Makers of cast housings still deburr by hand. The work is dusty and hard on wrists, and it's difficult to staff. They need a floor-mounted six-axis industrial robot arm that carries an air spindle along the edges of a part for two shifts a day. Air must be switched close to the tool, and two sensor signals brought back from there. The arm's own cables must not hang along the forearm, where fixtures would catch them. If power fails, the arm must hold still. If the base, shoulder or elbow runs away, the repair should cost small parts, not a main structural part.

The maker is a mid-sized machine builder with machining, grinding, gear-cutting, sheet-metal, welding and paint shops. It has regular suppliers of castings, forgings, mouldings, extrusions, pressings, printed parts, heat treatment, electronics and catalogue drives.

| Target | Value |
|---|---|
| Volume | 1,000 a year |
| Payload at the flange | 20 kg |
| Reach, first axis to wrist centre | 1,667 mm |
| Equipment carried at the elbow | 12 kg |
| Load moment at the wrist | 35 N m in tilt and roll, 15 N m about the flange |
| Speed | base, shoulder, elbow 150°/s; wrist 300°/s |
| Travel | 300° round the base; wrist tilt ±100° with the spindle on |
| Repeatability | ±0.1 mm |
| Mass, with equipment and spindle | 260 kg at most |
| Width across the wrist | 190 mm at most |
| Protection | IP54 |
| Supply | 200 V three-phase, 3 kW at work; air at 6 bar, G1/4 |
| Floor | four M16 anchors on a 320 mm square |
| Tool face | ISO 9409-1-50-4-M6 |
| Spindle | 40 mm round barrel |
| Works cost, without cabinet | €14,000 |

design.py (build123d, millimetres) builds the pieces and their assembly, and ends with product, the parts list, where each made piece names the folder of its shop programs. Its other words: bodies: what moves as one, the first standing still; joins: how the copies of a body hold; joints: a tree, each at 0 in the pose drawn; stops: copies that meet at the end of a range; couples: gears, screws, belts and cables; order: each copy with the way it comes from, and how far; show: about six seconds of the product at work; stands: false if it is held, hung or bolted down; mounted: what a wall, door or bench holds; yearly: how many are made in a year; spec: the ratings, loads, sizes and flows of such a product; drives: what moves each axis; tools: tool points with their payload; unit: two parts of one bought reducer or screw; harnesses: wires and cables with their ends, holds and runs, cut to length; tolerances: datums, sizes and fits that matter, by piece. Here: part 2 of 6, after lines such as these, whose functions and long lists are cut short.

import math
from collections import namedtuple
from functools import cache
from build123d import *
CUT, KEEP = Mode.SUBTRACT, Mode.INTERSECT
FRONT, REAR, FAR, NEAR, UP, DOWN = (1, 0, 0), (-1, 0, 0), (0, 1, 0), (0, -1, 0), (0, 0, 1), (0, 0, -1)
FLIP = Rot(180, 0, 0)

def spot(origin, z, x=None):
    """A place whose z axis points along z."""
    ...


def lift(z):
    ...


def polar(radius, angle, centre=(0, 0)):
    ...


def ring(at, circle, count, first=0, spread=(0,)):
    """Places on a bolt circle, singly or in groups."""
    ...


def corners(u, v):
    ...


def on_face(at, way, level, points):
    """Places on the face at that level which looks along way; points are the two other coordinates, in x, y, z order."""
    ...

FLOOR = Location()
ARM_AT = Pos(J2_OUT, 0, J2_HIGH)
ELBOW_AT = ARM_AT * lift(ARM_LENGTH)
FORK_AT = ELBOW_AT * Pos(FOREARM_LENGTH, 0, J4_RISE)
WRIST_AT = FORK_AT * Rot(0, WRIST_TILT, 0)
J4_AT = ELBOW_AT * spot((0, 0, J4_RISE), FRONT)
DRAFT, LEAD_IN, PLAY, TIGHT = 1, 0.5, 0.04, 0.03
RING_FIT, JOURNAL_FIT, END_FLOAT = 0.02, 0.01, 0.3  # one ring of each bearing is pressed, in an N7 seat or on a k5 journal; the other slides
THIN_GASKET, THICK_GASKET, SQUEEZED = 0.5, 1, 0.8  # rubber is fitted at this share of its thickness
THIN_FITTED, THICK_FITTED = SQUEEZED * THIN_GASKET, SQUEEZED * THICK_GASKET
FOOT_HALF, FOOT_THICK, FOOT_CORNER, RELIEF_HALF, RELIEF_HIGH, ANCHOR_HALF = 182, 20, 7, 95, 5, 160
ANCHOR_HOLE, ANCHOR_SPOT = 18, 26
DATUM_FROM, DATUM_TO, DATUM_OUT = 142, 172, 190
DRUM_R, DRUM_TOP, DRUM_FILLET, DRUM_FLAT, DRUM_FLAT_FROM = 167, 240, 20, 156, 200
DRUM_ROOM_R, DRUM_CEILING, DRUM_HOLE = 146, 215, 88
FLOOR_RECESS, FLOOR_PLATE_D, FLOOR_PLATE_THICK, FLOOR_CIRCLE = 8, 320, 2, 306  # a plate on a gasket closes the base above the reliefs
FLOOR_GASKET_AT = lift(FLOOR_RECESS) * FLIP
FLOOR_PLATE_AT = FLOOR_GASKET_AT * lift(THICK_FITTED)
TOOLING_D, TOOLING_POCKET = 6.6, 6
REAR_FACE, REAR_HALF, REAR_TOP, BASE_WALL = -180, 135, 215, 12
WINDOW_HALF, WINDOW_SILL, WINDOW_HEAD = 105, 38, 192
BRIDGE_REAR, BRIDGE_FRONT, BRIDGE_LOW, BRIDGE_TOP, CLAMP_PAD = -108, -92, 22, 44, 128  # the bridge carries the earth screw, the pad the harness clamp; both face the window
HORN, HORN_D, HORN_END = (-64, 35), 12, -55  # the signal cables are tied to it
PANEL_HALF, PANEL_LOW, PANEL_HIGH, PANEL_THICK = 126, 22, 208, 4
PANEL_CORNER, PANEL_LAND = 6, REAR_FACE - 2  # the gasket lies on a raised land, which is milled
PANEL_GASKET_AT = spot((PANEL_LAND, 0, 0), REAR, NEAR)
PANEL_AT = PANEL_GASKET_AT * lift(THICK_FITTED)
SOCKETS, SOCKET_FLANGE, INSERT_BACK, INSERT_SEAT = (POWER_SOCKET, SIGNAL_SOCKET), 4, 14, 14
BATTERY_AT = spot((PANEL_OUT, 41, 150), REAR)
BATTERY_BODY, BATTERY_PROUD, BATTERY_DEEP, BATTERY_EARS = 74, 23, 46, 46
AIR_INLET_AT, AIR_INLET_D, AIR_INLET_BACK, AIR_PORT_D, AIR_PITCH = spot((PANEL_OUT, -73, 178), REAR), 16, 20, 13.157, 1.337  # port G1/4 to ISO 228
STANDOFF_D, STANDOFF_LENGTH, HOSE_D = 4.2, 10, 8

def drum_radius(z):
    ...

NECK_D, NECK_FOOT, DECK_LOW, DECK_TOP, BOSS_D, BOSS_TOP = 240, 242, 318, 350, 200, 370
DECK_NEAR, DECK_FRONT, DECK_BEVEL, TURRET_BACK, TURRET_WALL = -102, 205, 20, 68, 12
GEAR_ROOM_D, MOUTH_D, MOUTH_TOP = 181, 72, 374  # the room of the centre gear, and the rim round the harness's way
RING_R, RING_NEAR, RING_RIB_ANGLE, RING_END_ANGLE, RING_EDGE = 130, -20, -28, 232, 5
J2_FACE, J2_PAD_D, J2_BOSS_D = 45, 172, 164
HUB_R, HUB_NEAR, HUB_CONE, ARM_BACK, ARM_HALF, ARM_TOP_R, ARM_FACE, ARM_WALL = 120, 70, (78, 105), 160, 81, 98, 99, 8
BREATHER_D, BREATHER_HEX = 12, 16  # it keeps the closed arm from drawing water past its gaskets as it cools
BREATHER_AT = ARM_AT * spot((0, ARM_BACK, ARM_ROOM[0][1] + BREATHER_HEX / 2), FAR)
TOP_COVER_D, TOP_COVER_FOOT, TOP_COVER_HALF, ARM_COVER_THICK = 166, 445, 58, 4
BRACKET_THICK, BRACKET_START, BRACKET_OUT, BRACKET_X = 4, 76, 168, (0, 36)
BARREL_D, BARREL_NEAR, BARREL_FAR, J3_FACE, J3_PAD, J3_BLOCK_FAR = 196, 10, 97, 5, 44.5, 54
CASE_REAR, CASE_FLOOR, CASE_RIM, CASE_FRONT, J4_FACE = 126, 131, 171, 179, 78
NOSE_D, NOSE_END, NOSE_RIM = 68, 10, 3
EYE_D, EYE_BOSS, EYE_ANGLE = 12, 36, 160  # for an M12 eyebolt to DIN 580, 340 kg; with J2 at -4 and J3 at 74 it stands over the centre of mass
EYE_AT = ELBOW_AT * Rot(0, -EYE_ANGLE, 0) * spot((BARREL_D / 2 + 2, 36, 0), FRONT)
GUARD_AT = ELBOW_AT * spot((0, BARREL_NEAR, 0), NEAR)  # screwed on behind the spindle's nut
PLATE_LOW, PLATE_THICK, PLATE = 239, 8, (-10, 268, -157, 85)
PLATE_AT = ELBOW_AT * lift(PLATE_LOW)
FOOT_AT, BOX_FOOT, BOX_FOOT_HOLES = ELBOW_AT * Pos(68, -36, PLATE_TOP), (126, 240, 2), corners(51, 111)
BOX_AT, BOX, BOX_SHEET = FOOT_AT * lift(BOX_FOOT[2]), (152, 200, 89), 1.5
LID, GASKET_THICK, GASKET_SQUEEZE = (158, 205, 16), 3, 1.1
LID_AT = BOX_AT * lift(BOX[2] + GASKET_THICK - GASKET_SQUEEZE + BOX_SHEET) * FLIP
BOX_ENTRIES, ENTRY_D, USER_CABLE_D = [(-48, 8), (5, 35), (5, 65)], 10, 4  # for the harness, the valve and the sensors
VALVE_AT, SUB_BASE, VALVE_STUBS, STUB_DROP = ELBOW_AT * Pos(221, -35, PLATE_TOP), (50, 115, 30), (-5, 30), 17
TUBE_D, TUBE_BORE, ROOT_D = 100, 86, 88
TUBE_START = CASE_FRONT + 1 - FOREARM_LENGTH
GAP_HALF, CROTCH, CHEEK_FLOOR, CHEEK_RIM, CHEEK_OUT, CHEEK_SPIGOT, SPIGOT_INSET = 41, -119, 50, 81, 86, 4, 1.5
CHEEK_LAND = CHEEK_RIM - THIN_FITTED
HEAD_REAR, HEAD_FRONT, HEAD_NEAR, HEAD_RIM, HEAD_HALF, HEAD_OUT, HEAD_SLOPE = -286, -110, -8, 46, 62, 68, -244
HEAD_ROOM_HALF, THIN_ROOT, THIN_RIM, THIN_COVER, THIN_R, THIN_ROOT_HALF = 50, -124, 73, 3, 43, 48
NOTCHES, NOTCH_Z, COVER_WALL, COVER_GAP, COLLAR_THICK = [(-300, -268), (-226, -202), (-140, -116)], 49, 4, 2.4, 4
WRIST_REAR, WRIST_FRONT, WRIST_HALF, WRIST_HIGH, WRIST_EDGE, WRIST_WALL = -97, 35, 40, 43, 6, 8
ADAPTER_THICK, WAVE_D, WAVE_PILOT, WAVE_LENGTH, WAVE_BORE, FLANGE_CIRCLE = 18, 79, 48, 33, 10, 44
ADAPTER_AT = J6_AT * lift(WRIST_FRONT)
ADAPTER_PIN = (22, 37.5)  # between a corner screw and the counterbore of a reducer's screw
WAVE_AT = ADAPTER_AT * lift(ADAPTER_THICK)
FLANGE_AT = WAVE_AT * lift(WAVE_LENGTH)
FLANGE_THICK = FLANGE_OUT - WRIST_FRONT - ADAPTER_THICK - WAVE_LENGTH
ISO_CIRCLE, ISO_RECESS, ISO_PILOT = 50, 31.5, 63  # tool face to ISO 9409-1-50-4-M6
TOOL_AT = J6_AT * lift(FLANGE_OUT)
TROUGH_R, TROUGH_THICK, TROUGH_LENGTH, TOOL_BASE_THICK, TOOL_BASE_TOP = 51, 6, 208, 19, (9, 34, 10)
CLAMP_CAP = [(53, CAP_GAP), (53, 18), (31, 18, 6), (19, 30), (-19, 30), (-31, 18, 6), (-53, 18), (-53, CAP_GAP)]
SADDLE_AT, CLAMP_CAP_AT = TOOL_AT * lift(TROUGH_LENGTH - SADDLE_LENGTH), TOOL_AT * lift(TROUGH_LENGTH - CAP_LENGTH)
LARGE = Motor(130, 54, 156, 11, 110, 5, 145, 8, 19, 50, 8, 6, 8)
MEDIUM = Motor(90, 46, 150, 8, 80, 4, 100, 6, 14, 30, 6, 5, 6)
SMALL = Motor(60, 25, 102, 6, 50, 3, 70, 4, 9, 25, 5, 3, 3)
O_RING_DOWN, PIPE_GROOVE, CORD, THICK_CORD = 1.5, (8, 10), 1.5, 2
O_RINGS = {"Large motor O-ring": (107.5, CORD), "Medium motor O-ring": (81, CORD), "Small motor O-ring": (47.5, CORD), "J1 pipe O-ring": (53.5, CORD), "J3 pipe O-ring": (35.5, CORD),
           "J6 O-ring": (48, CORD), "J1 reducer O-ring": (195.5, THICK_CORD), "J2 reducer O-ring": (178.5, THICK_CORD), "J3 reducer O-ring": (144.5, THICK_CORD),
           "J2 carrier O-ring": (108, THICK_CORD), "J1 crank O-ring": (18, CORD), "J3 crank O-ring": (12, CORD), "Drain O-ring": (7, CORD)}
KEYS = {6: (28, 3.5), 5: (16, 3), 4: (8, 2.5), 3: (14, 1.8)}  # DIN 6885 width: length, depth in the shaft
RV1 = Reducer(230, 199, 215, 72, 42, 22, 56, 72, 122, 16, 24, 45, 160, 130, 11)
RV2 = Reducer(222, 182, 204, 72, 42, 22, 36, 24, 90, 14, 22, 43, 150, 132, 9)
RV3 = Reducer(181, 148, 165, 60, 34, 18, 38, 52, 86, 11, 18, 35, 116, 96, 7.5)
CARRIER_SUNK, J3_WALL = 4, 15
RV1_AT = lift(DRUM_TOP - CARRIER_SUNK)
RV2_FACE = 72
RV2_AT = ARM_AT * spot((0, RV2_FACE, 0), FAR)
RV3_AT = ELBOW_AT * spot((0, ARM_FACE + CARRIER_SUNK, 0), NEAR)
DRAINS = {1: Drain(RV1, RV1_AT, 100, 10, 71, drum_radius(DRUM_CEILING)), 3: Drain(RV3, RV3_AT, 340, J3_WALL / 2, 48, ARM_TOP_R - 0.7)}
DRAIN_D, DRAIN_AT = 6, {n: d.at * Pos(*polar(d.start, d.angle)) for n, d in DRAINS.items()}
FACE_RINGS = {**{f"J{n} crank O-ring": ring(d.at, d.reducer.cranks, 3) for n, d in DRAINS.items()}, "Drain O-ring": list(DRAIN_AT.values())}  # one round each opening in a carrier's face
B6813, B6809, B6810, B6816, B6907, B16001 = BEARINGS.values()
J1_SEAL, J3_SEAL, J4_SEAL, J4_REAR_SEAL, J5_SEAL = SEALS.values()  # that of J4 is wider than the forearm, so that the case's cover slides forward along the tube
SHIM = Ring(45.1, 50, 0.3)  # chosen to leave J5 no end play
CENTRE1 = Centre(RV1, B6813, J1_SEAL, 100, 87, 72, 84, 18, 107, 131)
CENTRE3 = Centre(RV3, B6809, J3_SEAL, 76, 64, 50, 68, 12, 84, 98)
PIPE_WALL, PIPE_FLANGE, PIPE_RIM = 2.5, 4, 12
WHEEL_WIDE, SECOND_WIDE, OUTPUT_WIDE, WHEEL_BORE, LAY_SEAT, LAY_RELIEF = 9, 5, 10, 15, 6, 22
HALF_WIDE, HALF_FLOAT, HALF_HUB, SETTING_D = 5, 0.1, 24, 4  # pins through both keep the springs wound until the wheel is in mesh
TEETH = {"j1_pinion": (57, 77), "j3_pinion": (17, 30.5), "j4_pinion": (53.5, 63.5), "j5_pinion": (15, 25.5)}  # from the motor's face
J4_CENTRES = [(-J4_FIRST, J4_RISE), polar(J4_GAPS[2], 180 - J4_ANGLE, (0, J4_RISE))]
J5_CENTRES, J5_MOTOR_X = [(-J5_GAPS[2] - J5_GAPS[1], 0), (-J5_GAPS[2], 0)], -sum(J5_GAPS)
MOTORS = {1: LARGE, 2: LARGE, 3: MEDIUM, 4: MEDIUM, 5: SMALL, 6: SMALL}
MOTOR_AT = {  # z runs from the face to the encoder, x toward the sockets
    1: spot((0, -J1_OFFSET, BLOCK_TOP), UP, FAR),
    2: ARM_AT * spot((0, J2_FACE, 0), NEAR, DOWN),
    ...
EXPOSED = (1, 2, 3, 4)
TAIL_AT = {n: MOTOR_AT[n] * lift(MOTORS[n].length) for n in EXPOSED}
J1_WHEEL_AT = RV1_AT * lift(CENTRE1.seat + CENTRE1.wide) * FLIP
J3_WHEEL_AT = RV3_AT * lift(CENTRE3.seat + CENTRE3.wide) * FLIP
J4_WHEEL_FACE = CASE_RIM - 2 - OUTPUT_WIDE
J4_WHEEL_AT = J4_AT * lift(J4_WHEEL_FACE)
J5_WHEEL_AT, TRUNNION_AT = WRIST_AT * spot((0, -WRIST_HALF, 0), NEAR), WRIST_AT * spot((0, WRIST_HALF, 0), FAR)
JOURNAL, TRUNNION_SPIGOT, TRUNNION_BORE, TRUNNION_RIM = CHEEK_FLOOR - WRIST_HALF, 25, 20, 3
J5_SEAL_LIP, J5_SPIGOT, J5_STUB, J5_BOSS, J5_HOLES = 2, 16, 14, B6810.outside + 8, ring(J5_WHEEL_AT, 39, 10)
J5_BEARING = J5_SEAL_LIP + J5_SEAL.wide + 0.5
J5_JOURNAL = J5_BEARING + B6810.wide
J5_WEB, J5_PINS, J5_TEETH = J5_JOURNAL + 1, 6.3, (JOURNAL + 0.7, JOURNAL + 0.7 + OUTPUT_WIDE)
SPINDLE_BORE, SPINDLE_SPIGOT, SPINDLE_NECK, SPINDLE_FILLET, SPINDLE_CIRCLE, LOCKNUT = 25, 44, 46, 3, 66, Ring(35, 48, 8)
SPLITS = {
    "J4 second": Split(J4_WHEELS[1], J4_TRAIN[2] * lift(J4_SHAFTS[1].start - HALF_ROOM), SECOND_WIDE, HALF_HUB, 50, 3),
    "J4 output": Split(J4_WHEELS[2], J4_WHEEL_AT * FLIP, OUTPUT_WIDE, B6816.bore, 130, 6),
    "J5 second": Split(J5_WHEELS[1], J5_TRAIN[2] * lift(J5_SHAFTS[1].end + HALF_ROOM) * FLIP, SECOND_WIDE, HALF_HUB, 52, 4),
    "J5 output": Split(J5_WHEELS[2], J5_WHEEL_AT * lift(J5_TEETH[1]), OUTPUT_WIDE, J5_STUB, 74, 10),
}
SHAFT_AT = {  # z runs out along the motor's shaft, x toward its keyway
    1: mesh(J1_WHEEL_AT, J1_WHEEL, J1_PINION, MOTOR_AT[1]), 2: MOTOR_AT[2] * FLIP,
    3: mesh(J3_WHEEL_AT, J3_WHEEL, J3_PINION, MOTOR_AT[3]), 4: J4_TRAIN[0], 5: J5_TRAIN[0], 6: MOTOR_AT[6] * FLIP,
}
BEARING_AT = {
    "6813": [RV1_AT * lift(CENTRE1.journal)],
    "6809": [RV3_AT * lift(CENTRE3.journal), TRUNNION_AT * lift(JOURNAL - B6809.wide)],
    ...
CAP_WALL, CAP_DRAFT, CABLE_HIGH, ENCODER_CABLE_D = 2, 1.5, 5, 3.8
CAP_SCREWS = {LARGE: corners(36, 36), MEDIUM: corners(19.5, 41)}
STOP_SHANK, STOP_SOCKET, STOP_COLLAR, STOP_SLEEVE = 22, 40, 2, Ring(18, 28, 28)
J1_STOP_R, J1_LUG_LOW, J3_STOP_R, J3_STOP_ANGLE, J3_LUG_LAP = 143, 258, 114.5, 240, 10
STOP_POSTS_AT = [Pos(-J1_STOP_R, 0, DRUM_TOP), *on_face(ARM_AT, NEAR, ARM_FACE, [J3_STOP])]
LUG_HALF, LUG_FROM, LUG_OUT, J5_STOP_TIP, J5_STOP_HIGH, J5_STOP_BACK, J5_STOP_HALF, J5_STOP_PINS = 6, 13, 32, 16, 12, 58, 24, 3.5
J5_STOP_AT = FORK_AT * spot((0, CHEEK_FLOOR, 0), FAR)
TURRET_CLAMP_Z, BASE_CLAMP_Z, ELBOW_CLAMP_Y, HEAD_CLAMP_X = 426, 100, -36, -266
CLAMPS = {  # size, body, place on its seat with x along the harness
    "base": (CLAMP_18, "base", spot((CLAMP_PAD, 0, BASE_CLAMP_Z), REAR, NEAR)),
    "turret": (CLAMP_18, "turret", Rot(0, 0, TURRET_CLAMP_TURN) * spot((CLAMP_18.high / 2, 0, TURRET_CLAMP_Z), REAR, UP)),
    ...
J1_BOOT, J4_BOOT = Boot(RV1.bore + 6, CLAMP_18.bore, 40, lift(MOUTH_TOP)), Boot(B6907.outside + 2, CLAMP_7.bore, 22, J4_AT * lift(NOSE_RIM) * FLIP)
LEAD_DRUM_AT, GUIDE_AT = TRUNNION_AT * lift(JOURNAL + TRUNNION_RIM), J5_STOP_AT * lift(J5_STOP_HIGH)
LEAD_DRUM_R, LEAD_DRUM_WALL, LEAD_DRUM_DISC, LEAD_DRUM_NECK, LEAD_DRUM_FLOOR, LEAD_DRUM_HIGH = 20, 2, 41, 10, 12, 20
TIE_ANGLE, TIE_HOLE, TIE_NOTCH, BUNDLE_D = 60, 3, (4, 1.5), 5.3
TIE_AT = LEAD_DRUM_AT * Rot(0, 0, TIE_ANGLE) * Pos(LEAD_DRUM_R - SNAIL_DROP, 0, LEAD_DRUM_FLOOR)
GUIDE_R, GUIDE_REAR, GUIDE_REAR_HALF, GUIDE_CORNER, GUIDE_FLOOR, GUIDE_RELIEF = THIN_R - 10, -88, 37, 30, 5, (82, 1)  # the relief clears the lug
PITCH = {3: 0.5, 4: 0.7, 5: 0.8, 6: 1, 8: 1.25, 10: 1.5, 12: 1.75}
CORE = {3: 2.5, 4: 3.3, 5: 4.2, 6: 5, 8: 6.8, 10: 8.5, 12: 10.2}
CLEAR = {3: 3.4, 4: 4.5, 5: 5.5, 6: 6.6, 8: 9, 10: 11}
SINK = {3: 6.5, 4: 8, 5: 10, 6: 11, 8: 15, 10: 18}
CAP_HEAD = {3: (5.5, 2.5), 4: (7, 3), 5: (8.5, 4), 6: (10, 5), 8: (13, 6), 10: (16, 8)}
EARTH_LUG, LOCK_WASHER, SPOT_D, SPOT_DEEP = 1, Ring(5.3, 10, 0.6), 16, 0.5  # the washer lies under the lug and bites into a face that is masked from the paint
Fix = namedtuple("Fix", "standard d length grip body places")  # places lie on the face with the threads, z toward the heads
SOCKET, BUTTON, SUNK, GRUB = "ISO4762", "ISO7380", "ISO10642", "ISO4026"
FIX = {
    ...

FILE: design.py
    **{f"cap {n}": Fix(SOCKET, 3, 8, THIN_FITTED + CAP_WALL, "turret" if n < 3 else "elbow", [TAIL_AT[n] * Pos(p) for p in CAP_SCREWS[MOTORS[n]]]) for n in EXPOSED},
    **{f"{name} clamp": Fix(SOCKET, 4, size.screw, size.grip, body, [at * Pos(0, side * size.span / 2) for side in (1, -1)]) for name, (size, body, at) in CLAMPS.items()},
}
DOWEL_D = 6
# A reducer is centred by its pilots, a cover by a round dowel, and each is clocked by a diamond pin. Its relieved sides face that centre, so that its hole may lie 0.1 further in or out.
DIAMOND_LAND, DIAMOND_WAIST, DIAMOND_FIT, PIN_POSITION = 1, 2 / 3, 0.016, 0.1  # the waist as a share of the diameter; the shank is p6 in an H7 hole
Dowel = namedtuple("Dowel", "length body at d diamond", defaults=[DOWEL_D, False])  # centred on its place; a diamond pin has z toward its head, and x on the radius


def pin_pair(length, body, places, d=DOWEL_D):
    """A round dowel and a diamond pin."""
    (first, centre), (second, at) = places.items()
    return {first: Dowel(length, body, centre, d), second: Dowel(length, body, Location(Plane(at.position, at.position - centre.position, at.z_axis.direction)), d, True)}


DOWELS = {
    "J1 carrier": Dowel(12, "base", RV1_AT * Rot(0, 0, 18) * Pos(70, 0), diamond=True),
    "J1 case": Dowel(12, "turret", RV1_AT * Pos(RV1.circle / 2, 0, RV1.seat) * FLIP, diamond=True),
    "J2 carrier": Dowel(12, "turret", RV2_AT * Pos(-40, 0), diamond=True),
    "J2 case": Dowel(12, "lower arm", RV2_AT * Pos(RV2.circle / 2, 0, RV2.seat) * FLIP, diamond=True),
    "J3 carrier": Dowel(12, "lower arm", RV3_AT * Rot(0, 0, 18) * Pos(51, 0), diamond=True),
    "J3 case": Dowel(12, "elbow", RV3_AT * Pos(-RV3.circle / 2, 0, RV3.seat) * FLIP, diamond=True),
    **pin_pair(16, "elbow", {"case near": ELBOW_AT * spot((CASE_RIM, -63, 180), FRONT),  # they enter the cover before the layshafts do
                             "case far": ELBOW_AT * spot((CASE_RIM, 63, 164), FRONT)}),
    "J5 front": Dowel(28, "wrist", J5_HOLES[0] * lift(J5_PINS)),
    "J5 rear": Dowel(28, "wrist", J5_HOLES[5] * lift(J5_PINS)),
    "trunnion top": Dowel(16, "wrist", TRUNNION_AT * Pos(0, -17.5)),
    "trunnion foot": Dowel(16, "wrist", TRUNNION_AT * Pos(0, 17.5)),
    "stop top": Dowel(24, "forearm", J5_STOP_AT * Pos(-35, -9, J5_STOP_PINS)),
    "stop foot": Dowel(24, "forearm", J5_STOP_AT * Pos(-35, 9, J5_STOP_PINS)),
    **pin_pair(12, "forearm", {"cheek rear": FORK_AT * spot((-141, 6 - CHEEK_OUT, -53), NEAR), "cheek front": FORK_AT * spot((43, 6 - CHEEK_OUT, -43.5), NEAR)}),
    **pin_pair(12, "wrist", {"adapter top": ADAPTER_AT * Pos(ADAPTER_PIN), "adapter foot": ADAPTER_AT * Pos(-Vector(ADAPTER_PIN))}, 4),
    "flange": Dowel(12, "flange", FLANGE_AT * Rot(0, 0, 90) * Pos(FLANGE_CIRCLE / 2, 0) * FLIP, 4, True),
    "tool": Dowel(12, "flange", TOOL_AT * Pos(0, -ISO_CIRCLE / 2)),
    "spindle": Dowel(28, "forearm", J4_WHEEL_AT * Pos(SPINDLE_CIRCLE / 2, 0, OUTPUT_WIDE / 2)),
}

# ---------------------------------------------------------------- machined holes and seats, by piece
Bore = namedtuple("Bore", "kind d depth places")  # places lie on the mouths, z outward; kind: drill, mark (blind, with its point), tooling, tap, tap through, ream, ream through, sink, cone, seat (H7) or room


def tapped(name, through=0):
    f = FIX[name]
    return [Bore("tap through" if through else "tap", f.d, through or math.ceil(f.length - f.grip + 2 * PITCH[f.d]), f.places)]


def passed(name, thick=None, start=0):
    """Clearance holes through what the screws clamp; counterbored where it is thicker than their grip."""
    f = FIX[name]
    thick = thick or f.grip
    mouths = [at * lift(thick) for at in f.places]
    head = [Bore("cone", 2.24 * f.d, 1.12 * f.d, mouths)] if f.standard == SUNK else [Bore("sink", SINK[f.d], thick - f.grip, mouths)] if thick > f.grip else []
    return [Bore("drill", CLEAR[f.d], thick - start, mouths), *head]


def pinned(name, side, start=0):
    """The reamed hole for a dowel in the piece above (1) or below (-1) its middle."""
    pin = DOWELS[name]
    return [Bore("ream", pin.d, pin.length / 2 - start + 0.5, [pin.at * lift(side * start) * (FLIP if side > 0 else FLOOR)])]


def pinned_through(top, thick, *names):
    """Holes for dowels through a piece whose upper face lies this far above their middles."""
    return [Bore("ream through", DOWEL_D, thick, [DOWELS[name].at * lift(top) for name in names])]


def spot_faced(name):
    return [Bore("sink", SPOT_D, SPOT_DEEP, [at * lift(SPOT_DEEP) for at in FIX[name].places])]


def post_socket(k, thick):
    """It goes through, so that a bent post can be driven out."""
    return [Bore("ream through", STOP_SHANK, thick, [STOP_POSTS_AT[k]])]


def zero_marks(*places):
    """Dimples that face each other across a joint at its zero. They give the motor's turn, and its encoder the rest; J6 goes by its pin hole."""
    return [Bore("mark", 3, 1, list(places))]


def setting_holes(s, top, thick):
    return drilled(SETTING_D, thick, *ring(s.at * lift(top), s.circle - 16, 2 if s.springs % 3 else 3, 180 / s.springs))


def seat(d, depth, *places):
    return [Bore("seat", d, depth, list(places))]


def room(d, depth, *places):
    return [Bore("room", d, depth, list(places))]


def drilled(d, depth, *places):
    return [Bore("drill", d, depth, list(places))]


def within(at, *lists):
    """The bores in the coordinates of the piece that stands at this place."""
    return [b._replace(places=[at.inverse() * p for p in b.places]) for some in lists for b in some]


def case_seat(rv, at, mouth, deep):
    """Room for a reducer's flange, and the seat of its pilot."""
    return room(rv.flange + 2, rv.seat - mouth, at * lift(mouth) * FLIP) + seat(rv.pilot, deep, at * lift(rv.seat) * FLIP)


def ring_recess(name, *places):
    """A shallow recess in a face, with an O-ring along its wall."""
    bore, cord = O_RINGS[name]
    return room(bore + 2 * cord + 1, SQUEEZED * cord, *places)


def drained_seat(n):
    """The seat of a hollow reducer's carrier, with the recesses for its O-rings and the way for its old grease."""
    d, rings = DRAINS[n], f"J{n} crank O-ring"
    return (seat(d.reducer.carrier, CARRIER_SUNK, d.at * lift(CARRIER_SUNK)) + ring_recess(rings, *FACE_RINGS[rings]) + ring_recess("Drain O-ring", DRAIN_AT[n])
            + [Bore("mark", DRAIN_D, d.down, [DRAIN_AT[n]]), Bore("mark", CORE[8], d.out - d.start + 1, FIX[f"J{n} drain"].places)] + tapped(f"J{n} drain"))


def sealed_seat(n):
    """The seat of a medium motor, with the recess for its face seal."""
    return ring_recess("Medium motor O-ring", MOTOR_AT[n]) + seat(MEDIUM.pilot, 6 - SQUEEZED * CORD, MOTOR_AT[n] * lift(-SQUEEZED * CORD))


def lay_seats(places, depth=LAY_SEAT):
    """Seats of the layshafts' bearings, relieved behind the inner rings."""
    return seat(B16001.outside - RING_FIT, depth, *places) + [Bore("sink", LAY_RELIEF, 0.5, [at * lift(-depth) for at in places])]


def centre_seats(c, at, wall):
    """Seats of a centre gear's bearing and of the pipe's seal, and the lip behind them."""
    seal_from = c.journal + c.bearing.wide
    return (seat(c.bearing.outside, c.bearing.wide, at * lift(c.journal) * FLIP) + seat(c.seal.outside, c.seal.wide + 1, at * lift(seal_from) * FLIP)
            + room(c.reducer.bore + 6, wall, at * lift(seal_from + c.seal.wide + 1) * FLIP))


CASE_COVER_AT = ELBOW_AT * spot((CASE_RIM, 0, 0), FRONT)
GEAR_COVER_AT = FORK_AT * spot((0, -CHEEK_RIM, 0), NEAR)
CASE_GASKET_AT, GEAR_GASKET_AT = CASE_COVER_AT * lift(-THIN_FITTED), GEAR_COVER_AT * lift(-THIN_FITTED)
HEAD_GASKET_AT, CHEEK_GASKET_AT = FORK_AT * spot((0, HEAD_RIM, 0), FAR), FORK_AT * spot((0, THIN_RIM, 0), FAR)
MOTOR_COVER_AT, CHEEK_COVER_AT = HEAD_GASKET_AT * lift(THICK_FITTED), CHEEK_GASKET_AT * lift(THICK_FITTED)
COLLAR_AT = FORK_AT * spot((THIN_ROOT - COLLAR_THICK, 0, 0), FRONT)
CHEEK_PINS = [DOWELS[name].at * lift(6) for name in ("cheek rear", "cheek front")]  # flush with the gear cover
ARM_GASKET_AT = ARM_AT * spot((0, ARM_BACK, 0), FAR, REAR)
ARM_COVER_AT = ARM_GASKET_AT * lift(THICK_FITTED)
ENTRIES_AT = [BOX_AT * Pos(*p, BOX_SHEET) for p in BOX_ENTRIES]
TOOLING = {  # places and depth of the holes by which a casting is screwed to the machine's table
    "deck": (on_face(FLOOR, UP, DECK_TOP, [(-110, -70), (-135, -25)]), DECK_TOP - DECK_LOW),
    "shroud": (on_face(ARM_AT, FAR, TURRET_BACK, [polar(102, a) for a in (50, 90, 125, 245, 275)]), TURRET_WALL),
    "barrel": (on_face(ELBOW_AT, NEAR, BARREL_NEAR, [polar(RV3.circle / 2, a) for a in (135, 225, 270, 315)]), BARREL_FAR - BARREL_NEAR),
    "case": (on_face(ELBOW_AT, REAR, CASE_REAR, [(-72, 26), (-24, 186), (87, 118)]), CASE_FRONT - CASE_REAR),
}


def tooling(*names):
    return [Bore("tooling", TOOLING_D, TOOLING[name][1], TOOLING[name][0]) for name in names]


CLINCH_D, LID_CATCH_D = 5.4, 7.5
BORES = {
    "base": within(
        FLOOR, drained_seat(1), passed("J1 carrier", DRUM_TOP - CARRIER_SUNK - DRUM_CEILING), pinned("J1 carrier", -1),
        drilled(ANCHOR_HOLE, FOOT_THICK, *on_face(FLOOR, DOWN, 0, corners(ANCHOR_HALF, ANCHOR_HALF))), [Bore("sink", ANCHOR_SPOT, 4, on_face(FLOOR, UP, FOOT_THICK, corners(ANCHOR_HALF, ANCHOR_HALF)))],
        tapped("panel"), post_socket(0, DRUM_TOP - WINDOW_HEAD + 1), tapped("base clamp"), tapped("earth"), zero_marks(Pos(0, NECK_D / 2 + 5, DRUM_TOP)),
        room(FLOOR_PLATE_D + 2, FLOOR_RECESS, FLIP), tapped("floor plate"), tapped("base plugs", DRUM_TOP - TOOLING_POCKET - DRUM_CEILING)),
    "floor_plate": within(FLOOR_PLATE_AT, passed("floor plate")),
    "floor_gasket": within(FLOOR_GASKET_AT, passed("floor plate", THICK_GASKET)),
    "turret": within(
        FLOOR, case_seat(RV1, RV1_AT, NECK_FOOT - DRUM_TOP + CARRIER_SUNK, 22), room(GEAR_ROOM_D, CENTRE1.journal - RV1.seat - 22, RV1_AT * lift(RV1.seat + 22) * FLIP),
        centre_seats(CENTRE1, RV1_AT, 12), tapped("J1 case"), pinned("J1 case", -1),
        seat(LARGE.pilot, 7, MOTOR_AT[1], MOTOR_AT[2]), tapped("motor 1"), tapped("motor 2"), room(40, 21, MOTOR_AT[2] * lift(-7)),
        seat(RV2.carrier, CARRIER_SUNK, RV2_AT * lift(CARRIER_SUNK)), passed("J2 carrier", RV2_FACE - J2_FACE), ring_recess("J2 carrier O-ring", RV2_AT),
        pinned("J2 carrier", -1, SQUEEZED * THICK_CORD), tapped("J2 stops"), tapped("bracket"), tapped("turret clamp"), tapped("J1 grease", 27), tooling("deck", "shroud"),
        zero_marks(spot((0, NECK_D / 2, NECK_FOOT + 5), FAR), ARM_AT * spot((-RING_R, TURRET_BACK - 4, 0), REAR))),
    "lower_arm": within(
        ARM_AT, case_seat(RV2, RV2_AT, HUB_NEAR - RV2_FACE, 22), passed("J2 case", ARM_BACK - RV2_FACE - RV2.seat), pinned("J2 case", -1), tapped("J2 grease", 12),
        drained_seat(3), room(RV3.bore + 2 * PIPE_RIM + 1, J3_WALL, RV3_AT), passed("J3 carrier", J3_WALL), pinned("J3 carrier", -1),
        tapped("low cover", ARM_WALL), tapped("top cover", ARM_WALL), spot_faced("arm earth"), tapped("arm earth", ARM_WALL), post_socket(1, ARM_BACK - ARM_FACE), tapped("arm plugs", 19),
        room(BREATHER_D, ARM_WALL + 4, BREATHER_AT), zero_marks(ARM_AT * spot((-RING_R, HUB_NEAR + 4, 0), REAR), ELBOW_AT * spot((1 - ARM_TOP_R, ARM_FACE + 4, 0), REAR) * lift(0.2))),
    "elbow_housing": within(
        ELBOW_AT, case_seat(RV3, RV3_AT, ARM_FACE + CARRIER_SUNK - BARREL_FAR, 18), room(136, CENTRE3.journal - RV3.seat - 18, RV3_AT * lift(RV3.seat + 18) * FLIP),
        centre_seats(CENTRE3, RV3_AT, 5), tapped("J3 case"), pinned("J3 case", -1),
        sealed_seat(3), sealed_seat(4), tapped("motor 3"), tapped("motor 4"), tapped("J3 grease", 9), [Bore("tap", EYE_D, 21, [EYE_AT])],
        seat(B6816.outside, B6816.wide, J4_AT * lift(CASE_FLOOR + B6816.wide)), seat(B6907.outside - RING_FIT, B6907.wide, J4_AT * lift(NOSE_END) * FLIP),
        seat(J4_REAR_SEAL.outside, J4_REAR_SEAL.wide + 2, J4_AT * lift(NOSE_END + B6907.wide) * FLIP), lay_seats(on_face(ELBOW_AT, FRONT, CASE_FLOOR, J4_CENTRES)),
        room(J4_BOOT.bore, NOSE_END - NOSE_RIM, J4_BOOT.at), tapped("case cover"), pinned("case near", -1), pinned("case far", -1), tapped("plate"), tapped("elbow clamp"), tapped("guard"), tooling("barrel", "case"),
        zero_marks(ELBOW_AT * spot((-BARREL_D / 2, BARREL_FAR - 4, 0), REAR))),
    "cable_guard": within(GUARD_AT, passed("guard"), tapped("tail clamp", BARREL_NEAR)),

    "forearm": within(
        FORK_AT, seat(SPINDLE_SPIGOT, 6, J4_WHEEL_AT * lift(OUTPUT_WIDE) * FLIP), tapped("spindle"), pinned("spindle", 1, OUTPUT_WIDE / 2),
        seat(B6810.outside, B6810.wide - 1, J5_WHEEL_AT * lift(J5_JOURNAL - 1)), seat(J5_SEAL.outside, J5_BEARING - J5_SEAL_LIP, J5_WHEEL_AT * lift(J5_BEARING)),
        room(J5_SEAL.bore + 2, 1.5, J5_WHEEL_AT * lift(J5_SEAL_LIP)), seat(B6809.outside, B6809.wide, TRUNNION_AT * lift(JOURNAL)),
        room(53, 0.5, BEARING_AT["6809"][1]), room(B6809.bore + 0.6, 2, BEARING_AT["6809"][1] * lift(-0.5)),  # a gap seal keeps grit from the trunnion's bearing
        tapped("J5 stop", CHEEK_FLOOR - GAP_HALF), pinned_through(-J5_STOP_PINS, CHEEK_FLOOR - GAP_HALF, "stop top", "stop foot"),
        zero_marks(FORK_AT * spot((TUBE_START + 5, TUBE_D / 2, 0), FAR), FORK_AT * spot((0, GAP_HALF + 3, -THIN_R), DOWN)),
        lay_seats(on_face(FORK_AT, NEAR, -CHEEK_FLOOR, J5_CENTRES), B16001.wide), [Bore("ream", DOWEL_D, 7, [at * lift(CHEEK_LAND - CHEEK_OUT) for at in CHEEK_PINS])],
        seat(SMALL.pilot, 12, FORK_AT * spot((J5_MOTOR_X, -CHEEK_FLOOR, 0), NEAR)), tapped("motor 5"),
        tapped("gear cover"), tapped("motor cover"), tapped("cheek cover"), tapped("head clamp"), tapped("cheek clamp", CHEEK_FLOOR - GAP_HALF)),
    "wrist_body": within(
        WRIST_AT, seat(J5_SPIGOT, 10, J5_WHEEL_AT), seat(TRUNNION_SPIGOT, 10, TRUNNION_AT), tapped("J5 wheel", 11), tapped("trunnion", 11), tapped("adapter"),
        [Bore("ream through", DOWEL_D, WRIST_WALL, J5_HOLES[::5])], pinned_through(0, WRIST_WALL, "trunnion top", "trunnion foot"),
        pinned("adapter top", -1), pinned("adapter foot", -1), zero_marks(WRIST_AT * spot((0, WRIST_HALF - WRIST_EDGE - 2, -WRIST_HIGH), DOWN))),
    "case_cover": within(
        CASE_COVER_AT, passed("case cover"), pinned_through(CASE_FRONT - CASE_RIM, CASE_FRONT - CASE_RIM, "case near", "case far"), tapped("J4 grease", CASE_FRONT - CASE_RIM),
        seat(J4_SEAL.outside, J4_SEAL.wide, J4_AT * lift(CASE_RIM) * FLIP), room(J4_SEAL.bore + 2, 1.5, J4_AT * lift(CASE_RIM + J4_SEAL.wide) * FLIP),
        lay_seats(on_face(ELBOW_AT, REAR, CASE_RIM, J4_CENTRES)), zero_marks(J4_AT * Pos(J4_SEAL.outside / 2 + 4, 0, CASE_FRONT))),
    "gear_cover": within(
        GEAR_COVER_AT, passed("gear cover"), tapped("J5 grease", CHEEK_OUT - CHEEK_RIM + CHEEK_SPIGOT), [Bore("ream through", DOWEL_D, CHEEK_OUT - CHEEK_LAND, CHEEK_PINS)],
        lay_seats(on_face(FORK_AT, FAR, CHEEK_SPIGOT - CHEEK_RIM, J5_CENTRES), depth=B16001.wide)),
    "case_gasket": within(CASE_GASKET_AT, passed("case cover", THIN_GASKET), drilled(CLEAR[6], 2, *[DOWELS[name].at * lift(1) for name in ("case near", "case far")])),
    "gear_gasket": within(GEAR_GASKET_AT, passed("gear cover", THIN_GASKET), drilled(CLEAR[6], CHEEK_OUT - CHEEK_LAND, *CHEEK_PINS)),
    "head_gasket": within(HEAD_GASKET_AT, passed("motor cover", THICK_GASKET)),
    "cheek_gasket": within(CHEEK_GASKET_AT, passed("cheek cover", THICK_GASKET)),
    "panel_gasket": within(PANEL_GASKET_AT, passed("panel", THICK_GASKET)),
    "low_gasket": within(ARM_GASKET_AT, passed("low cover", THICK_GASKET)),
    "top_gasket": within(ARM_GASKET_AT, passed("top cover", THICK_GASKET)),
    "large_cap_gasket": within(TAIL_AT[1], passed("cap 1", THIN_GASKET)),
    "small_cap_gasket": within(TAIL_AT[3], passed("cap 3", THIN_GASKET)),
    "motor_cover": within(MOTOR_COVER_AT, drilled(CLEAR[5], COVER_WALL, *[at * lift(THICK_FITTED) * FLIP for at in FIX["motor cover"].places])),
    "cheek_cover": within(CHEEK_COVER_AT, passed("cheek cover")),
    "low_cover": within(ARM_COVER_AT, passed("low cover"), tapped("arm foot clamp", ARM_COVER_THICK)),
    "top_cover": within(ARM_COVER_AT, passed("top cover")),
    "cable_bracket": within(FLOOR, passed("bracket"), tapped("bracket clamp", BRACKET_THICK)),
    "panel": within(
        PANEL_AT, passed("panel"), tapped("sockets", PANEL_THICK), tapped("battery case", PANEL_THICK), tapped("panel earth", PANEL_THICK), drilled(AIR_INLET_D + 0.5, PANEL_THICK, AIR_INLET_AT),
        [Bore("ream through", STANDOFF_D, PANEL_THICK, [at * lift(-STANDOFF_LENGTH) * FLIP for at in FIX["hub board"].places])]),
    "j1_pipe": within(RV1_AT, passed("J1 pipe")),
    "j3_pipe": within(RV3_AT, passed("J3 pipe")),
    "j1_centre_gear": within(J1_WHEEL_AT, passed("J1 wheel")),
    "j3_centre_gear": within(J3_WHEEL_AT, passed("J3 wheel")),
    "j4_pinion": within(SHAFT_AT[4], passed("J4 end", TEETH["j4_pinion"][1] - MEDIUM.reach), drilled(6, 12, SHAFT_AT[4] * spot((12, 0, MEDIUM.reach), FRONT))),  # the keyway runs out in the cross hole
    "j4_spindle": within(J4_AT, drilled(CLEAR[8], J4_WHEEL_FACE - CASE_FLOOR, *[at * lift(OUTPUT_WIDE) * FLIP for at in FIX["spindle"].places]), pinned("spindle", -1, OUTPUT_WIDE / 2)),
    "j4_output_gear": within(SPLITS["J4 output"].at, passed("spindle", OUTPUT_WIDE), drilled(DOWEL_D + 0.2, OUTPUT_WIDE, DOWELS["spindle"].at * lift(-OUTPUT_WIDE / 2) * FLIP),
                             setting_holes(SPLITS["J4 output"], 0, OUTPUT_WIDE)),
    "j5_output_gear": within(SPLITS["J5 output"].at, passed("J5 wheel", J5_TEETH[1], J5_WEB), pinned_through(J5_TEETH[1] - J5_PINS, J5_TEETH[1] - J5_WEB, "J5 front", "J5 rear"),
                             setting_holes(SPLITS["J5 output"], 0, J5_TEETH[1] - J5_WEB)),
    **{f"j{n}_second_wheel": within(SPLITS[f"J{n} second"].at, setting_holes(SPLITS[f"J{n} second"], 0, SECOND_WIDE)) for n in (4, 5)},
    **{f"{name} half".lower().replace(" ", "_"): within(s.at, setting_holes(s, HALF_WIDE, HALF_WIDE)) for name, s in SPLITS.items()},
    "j5_hub": within(J5_WHEEL_AT, passed("J5 wheel", J5_WEB), pinned_through(J5_WEB - J5_PINS, J5_WEB, "J5 front", "J5 rear"), tapped("J5 half")),
    "j5_stop": within(J5_STOP_AT, passed("J5 stop", J5_STOP_HIGH), pinned_through(J5_STOP_HIGH - J5_STOP_PINS, J5_STOP_HIGH, "stop top", "stop foot"),
                      room(SHIM.outside + 4, TRUNNION_RIM + 0.5, J5_STOP_AT * FLIP)),
    "lead_guide": within(GUIDE_AT, passed("J5 stop", J5_STOP_HIGH + GUIDE_FLOOR, J5_STOP_HIGH), room(LEAD_DRUM_DISC + 1.5, GUIDE_FLOOR, GUIDE_AT * lift(GUIDE_FLOOR)), room(*GUIDE_RELIEF, GUIDE_AT * FLIP),
                         drilled(DOWEL_D + 0.2, GUIDE_FLOOR, *[DOWELS[name].at * lift(J5_STOP_HIGH + GUIDE_FLOOR - J5_STOP_PINS) for name in ("stop top", "stop foot")])),
    "lead_drum": within(LEAD_DRUM_AT, drilled(TIE_HOLE, LEAD_DRUM_WALL + 1, TIE_AT * spot((0.5, 0, TIE_HOLE / 2 + 0.5), FRONT))),
    "trunnion": within(TRUNNION_AT, passed("trunnion", JOURNAL + TRUNNION_RIM), pinned_through(JOURNAL + TRUNNION_RIM, JOURNAL + TRUNNION_RIM, "trunnion top", "trunnion foot"),
                       seat(TRUNNION_BORE, 4, TRUNNION_AT * lift(JOURNAL + TRUNNION_RIM))),
    "j6_adapter": within(
        ADAPTER_AT, seat(SMALL.pilot, ADAPTER_THICK - 6, MOTOR_AT[6]), ring_recess("J6 O-ring", WAVE_AT), seat(WAVE_PILOT, 5.5, WAVE_AT * lift(-SQUEEZED * CORD)),
        passed("adapter", ADAPTER_THICK), passed("wave case", ADAPTER_THICK), tapped("motor 6"), pinned("adapter top", 1), pinned("adapter foot", 1)),
    "tool_flange": within(FLANGE_AT, seat(ISO_RECESS, 6, TOOL_AT), passed("flange", FLANGE_THICK), tapped("tool", FLANGE_THICK), pinned("tool", -1), pinned("flange", -1)),
    "tool_base": within(TOOL_AT, passed("tool", TOOL_BASE_THICK), pinned("tool", 1)),
    "tool_saddle": within(SADDLE_AT, tapped("clamp cap")),
    "clamp_cap": within(CLAMP_CAP_AT, passed("clamp cap", CLAMP_CAP[1][1])),
    "elbow_plate": within(
        PLATE_AT, passed("plate"), tapped("box", PLATE_THICK), tapped("terminals", PLATE_THICK), tapped("sub-base", PLATE_THICK),
        drilled(18, PLATE_THICK, *[FOOT_AT * Pos(p) for p in BOX_ENTRIES], *[VALVE_AT * Pos(0, y) for y in VALVE_STUBS])),
    "box_foot": within(FOOT_AT, passed("box", BOX_FOOT[2]), passed("terminals", BOX_FOOT[2]), drilled(18, BOX_FOOT[2], *[BOX_AT * Pos(p) for p in BOX_ENTRIES])),
    "junction_box": within(BOX_AT, passed("terminals", BOX_FOOT[2] + BOX_SHEET), drilled(ENTRY_D, BOX_SHEET, *ENTRIES_AT), drilled(CLINCH_D, BOX_SHEET, *FIX["lid"].places)),
    "box_lid": within(LID_AT, drilled(LID_CATCH_D, BOX_SHEET, *[Pos((BOX[0] - LID[0]) / 2, 0, (LID_CATCH_D - CAP_HEAD[4][0]) / 2) * at for at in FIX["lid"].places])),  # the gasket lifts it against the heads
}


# ---------------------------------------------------------------- features; each acts on the part being built
def plane_across(axis, low, high):
    return {"x": Plane.YZ.offset(low), "y": Plane.XZ.offset(-high), "z": Plane.XY.offset(low)}[axis]


def outline(points):
    """A sketch through (u, v) corners; a third number rounds that corner."""
    flat = [p[:2] for p in points]
    clockwise = sum(a[0] * b[1] - a[1] * b[0] for a, b in zip(flat, flat[1:] + flat[:1])) < 0
    with BuildSketch() as s:
        Polygon(*(flat[::-1] if clockwise else flat), align=None)
        for p in points:
            if len(p) > 2 and p[2]:
                fillet(s.vertices().sort_by_distance((*p[:2], 0))[0], p[2])
    return s.sketch


def oblong(u0, u1, v0, v1, radius=0):
    return [(u0, v0, radius), (u1, v0, radius), (u1, v1, radius), (u0, v1, radius)]


def fourfold(corner, centre=(0, 0)):
    return [(centre[0] + u * c - v * s, centre[1] + u * s + v * c) for c, s in ((1, 0), (0, 1), (-1, 0), (0, -1)) for u, v in corner]


def octagon(across, flat=None, centre=(0, 0)):
    flat = flat or across * math.tan(math.pi / 8)
    return fourfold([(across / 2, flat / 2), (flat / 2, across / 2)], centre)


def prism(axis, shape, low, high, mode=Mode.ADD, taper=0):
    """Extrudes a sketch or an outline along an axis."""
    plane = plane_across(axis, low, high)
    return extrude(plane * (outline(shape) if isinstance(shape, list) else shape), high - low, dir=plane.z_dir, taper=taper, mode=mode)


def rod(axis, centre, d, low, high, mode=Mode.ADD):
    with BuildSketch() as s, Locations(centre):
        Circle(d / 2)
    return prism(axis, s.sketch, low, high, mode)


def block(x0, x1, y0, y1, z0, z1, mode=Mode.ADD):
    return prism("z", oblong(x0, x1, y0, y1), z0, z1, mode)


def spun(profile, mode=Mode.ADD, at=FLOOR):
    """Revolves (radius, z) corners about the z axis of a place."""
    return revolve(at * (Plane.XZ * outline(profile)), at.z_axis, mode=mode)


def turned(profile):
    with BuildPart() as p:
        spun(profile)
    return p.part


def drill_point(d, angle=140):
    return d / 2 / math.tan(math.radians(angle / 2))


def pilot_hole(b):
    """Diameter and full depth of the drill that goes before a tap or a reamer."""
    if b.kind.startswith("tap"):
        return CORE[b.d], b.depth + 2 * PITCH[b.d]
    return b.d - 0.2, b.depth + 0.7


def bore_profile(b):
    r = b.d / 2
    if b.kind in ("tap", "ream"):
        d, deep = pilot_hole(b)
        return [(0, 0), (r, 0), (r, -b.depth), (d / 2, -b.depth), (d / 2, -deep), (0, -deep - drill_point(d))]
    if b.kind == "seat":
        return [(0, 0), (r + LEAD_IN, 0), (r, -LEAD_IN), (r, -b.depth), (0, -b.depth)]
    if b.kind == "cone":
        return [(0, 0), (r, 0), (0, -b.depth)]
    return [(0, 0), (r, 0), (r, -b.depth), (0, -b.depth - (drill_point(b.d, 118) if b.kind == "mark" else 0))]


def machine(bores):
    for b in bores:
        tool = turned(bore_profile(b))
        with Locations(*b.places):
            add(tool, mode=CUT)


def stepped(outer, inner=()):
    """A turned profile from (diameter, from, to) steps outside and inside, with a lead-in on each exposed corner; a fourth number gives another."""
    def side(steps, out):
        points = []
        for k, (d, z0, z1, *edge) in enumerate(steps):
            c, r = edge[0] if edge else LEAD_IN, d / 2
            free = [c and (not 0 <= j < len(steps) or out * (d - steps[j][0]) > 2.5 * c) for j in (k - 1, k + 1)]
            points += [(r - out * c, z0), (r, z0 + c)] if free[0] else [(r, z0)]
            points += [(r, z1 - c), (r - out * c, z1)] if free[1] else [(r, z1)]
        return points
    return side(outer, 1) + (side(inner, -1)[::-1] if inner else [(0, outer[-1][2]), (0, outer[0][1])])


def tip(gear):
    return gear.module * (gear.teeth + 2)


def cut_teeth(gear, low, high):
    """Involute tooth gaps, 20 degrees, with a tooth on +x."""
    pitch_r = gear.module * gear.teeth / 2
    base_r, root_r, out_r = pitch_r * math.cos(math.radians(20)), pitch_r - 1.25 * gear.module, pitch_r + 1.1 * gear.module
    involute = lambda r: math.tan(math.acos(min(base_r / r, 1))) - math.acos(min(base_r / r, 1))
    half_gap = lambda r: 90 / gear.teeth + math.degrees(gear.backlash / 2 / pitch_r + involute(r) - involute(pitch_r))
    start_r = max(base_r, root_r)
    edges, pitch = [], 360 / gear.teeth
    for k in range(gear.teeth):
        gap = (k + 0.5) * pitch
        flank = lambda r, side: polar(r, gap + side * half_gap(r))
        for side in (-1, 1):
            edges.append(Edge.make_three_point_arc(*[flank(r, side) for r in (start_r, (start_r + out_r) / 2, out_r)]))
            if start_r > root_r:
                edges.append(Edge.make_line(flank(root_r, side), flank(start_r, side)))
        edges += [Edge.make_line(flank(root_r, -1), flank(root_r, 1)), Edge.make_line(flank(out_r, 1), polar(out_r, gap + pitch - half_gap(out_r)))]
    prism("z", Face(Wire.make_circle(out_r + 0.2), [Wire(edges)]), low, high, CUT)


def keyway_top(bore, key):
    return bore / 2 + key - KEYS[key][1] + 0.3


def hub_keyway(bore, key, low, high):
    block(0, keyway_top(bore, key), -key / 2, key / 2, low, high, CUT)


def key_place(shaft, key, z):
    return spot((shaft / 2 - KEYS[key][1], 0, z), FRONT, UP)


def key_slot(key, at=FLOOR, mode=Mode.ADD):
    with BuildSketch(Plane(at)) as s:
        SlotOverall(KEYS[key][0], key)
    extrude(s.sketch, key, mode=mode)


def gasket(edge, window, thick, name=None):
    with BuildPart() as p:
        prism("z", edge, 0, thick)
        prism("z", window, 0, thick, CUT)
        machine(BORES.get(name, []))
    return p.part


# ---------------------------------------------------------------- base
def drum_fillet(level, footprint, start):
    """The blend from the drum to a level face, as far as that face goes."""
    with BuildPart() as p:
        spun([(0, level - 1), (DRUM_R + 25, level - 1), (DRUM_R + 25, level), (drum_radius(level), level, DRUM_FILLET), (drum_radius(level + 22), level + 22), (0, level + 22)])
        prism("z", footprint, start, DRUM_TOP, KEEP, DRAFT)
    return p.part


def rounded_pad(shape, high, edge):
    with BuildPart() as p:
        prism("z", shape, 0, high, taper=DRAFT)
        fillet(p.edges().group_by(Axis.Z)[-1], edge)
    return p.part


@cache
def base_skin():
    foot, rear = octagon(2 * FOOT_HALF, 2 * (FOOT_HALF - FOOT_CORNER)), oblong(REAR_FACE - 5, 0, -REAR_HALF, REAR_HALF)
    with BuildPart() as p:
        with BuildSketch(Plane.XY.offset(FOOT_THICK)) as s:
            add(outline(rear))
            Circle(DRUM_R - 0.3)
            fillet(s.vertices().filter_by_position(Axis.X, -DRUM_R, -1), 2 * DRUM_FILLET)
        extrude(amount=REAR_TOP - FOOT_THICK, taper=DRAFT)
        add(drum_fillet(REAR_TOP, rear, FOOT_THICK))
        prism("z", foot, 0, FOOT_THICK, taper=DRAFT)
        Cone(drum_radius(0), drum_radius(DRUM_TOP), DRUM_TOP, align=(Align.CENTER, Align.CENTER, Align.MIN))
        add(drum_fillet(FOOT_THICK, foot, 0))
        prism("y", [(FOOT_HALF - 9, FOOT_THICK + 6.5), (FOOT_HALF, FOOT_THICK - 2.5, 8), (FOOT_HALF, 0), (DATUM_OUT, 0), (DATUM_OUT, FOOT_THICK + 6.5)], -FOOT_HALF, FOOT_HALF, CUT)
        block(REAR_FACE - 20, REAR_FACE, -DATUM_OUT, DATUM_OUT, 0, DRUM_TOP, CUT)
        prism("x", oblong(-PANEL_HALF, PANEL_HALF, PANEL_LOW, PANEL_HIGH, PANEL_CORNER), PANEL_LAND, REAR_FACE)
        # locating pads, and the flat for the zero mark
        for pad in (oblong(DATUM_TO, DATUM_OUT, DATUM_FROM, DATUM_TO, 5), oblong(DATUM_TO, DATUM_OUT, -DATUM_TO, -DATUM_FROM, 5), oblong(DATUM_FROM, DATUM_TO, DATUM_TO, DATUM_OUT, 5)):
            add(rounded_pad(pad, FOOT_THICK, 4))
        prism("y", [(DRUM_FLAT, DRUM_TOP + 1), (DRUM_FLAT + 1, DRUM_FLAT_FROM, 5), (DRUM_R + 5, DRUM_FLAT_FROM - 3), (DRUM_R + 5, DRUM_TOP + 1)], -DRUM_R, DRUM_R, CUT)
    return p.part


@cache
def base_casting():
    with BuildPart() as hollow:
        spun([(0, 0), (DRUM_ROOM_R, 0), (DRUM_ROOM_R, DRUM_CEILING, 3), (DRUM_HOLE / 2, DRUM_CEILING), (DRUM_HOLE / 2, DRUM_TOP), (0, DRUM_TOP)])
        prism("x", oblong(-WINDOW_HALF, WINDOW_HALF, WINDOW_SILL, WINDOW_HEAD, 10), PANEL_LAND, 0)
        prism("x", oblong(BASE_WALL + 3 - REAR_HALF, REAR_HALF - BASE_WALL - 3, FOOT_THICK, REAR_TOP - BASE_WALL, 10), REAR_FACE + 18, 0)
        block(-DATUM_OUT, DATUM_OUT, -RELIEF_HALF, RELIEF_HALF, 0, RELIEF_HIGH)
        block(-RELIEF_HALF, RELIEF_HALF, -DATUM_OUT, DATUM_OUT, 0, RELIEF_HIGH)
        # the bridge with its horn and earth boss, the clamp's pad and the stop post's boss
        prism("y", oblong(BRIDGE_REAR, BRIDGE_FRONT, BRIDGE_LOW, BRIDGE_TOP, 3), -DRUM_R, DRUM_R, CUT)
        rod("x", HORN, HORN_D, BRIDGE_FRONT - 4, HORN_END, CUT)
        earth = FIX["earth"].places[0].position
        prism("x", oblong(earth.Y - 11, earth.Y + 11, BRIDGE_TOP - 12, earth.Z + 11, 6), BRIDGE_REAR, BRIDGE_FRONT, CUT)
        prism("x", oblong(-11, 11, BASE_CLAMP_Z - 29, BASE_CLAMP_Z + 29, 4), CLAMP_PAD, DRUM_R, CUT)
        rod("z", (-J1_STOP_R, 0), 2 * STOP_SHANK, WINDOW_HEAD - 1, DRUM_TOP, CUT)
    with BuildPart() as p:
        add(base_skin())
        machine(room(22, TOOLING_POCKET, *[at * lift(TOOLING_POCKET) for at in FIX["base plugs"].places]))
        add(hollow.part, mode=CUT)
    return p.part


def make_base():
    with BuildPart() as p:
        add(base_casting())
        machine(BORES["base"])
    return p.part


def make_floor_plate():
    with BuildPart() as p:
        rod("z", (0, 0), FLOOR_PLATE_D, 0, FLOOR_PLATE_THICK)
        machine(BORES["floor_plate"])
    return p.part


def make_floor_gasket():
    with BuildPart() as p:
        rod("z", (0, 0), FLOOR_PLATE_D, 0, THICK_GASKET)
        rod("z", (0, 0), 2 * DRUM_ROOM_R, 0, THICK_GASKET, CUT)
        machine(BORES["floor_gasket"])
    return p.part


def make_panel():
    with BuildPart() as p:
        with BuildSketch():
            add(outline(oblong(-PANEL_HALF, PANEL_HALF, PANEL_LOW, PANEL_HIGH, PANEL_CORNER)))
            for s in SOCKETS:
                with Locations((-s.at.position.Y, s.at.position.Z)):
                    RectangleRounded(s.long + 2, 35, 2, mode=CUT)
            with Locations((-BATTERY_AT.position.Y, BATTERY_AT.position.Z)):
                RectangleRounded(BATTERY_BODY + 1, BATTERY_BODY + 1, 4, mode=CUT)
        extrude(amount=PANEL_THICK)
        machine(BORES["panel"])
    return p.part


def make_panel_gasket():
    return gasket(oblong(-PANEL_HALF, PANEL_HALF, PANEL_LOW, PANEL_HIGH, PANEL_CORNER), oblong(-WINDOW_HALF, WINDOW_HALF, WINDOW_SILL, WINDOW_HEAD, 10), THICK_GASKET, "panel_gasket")
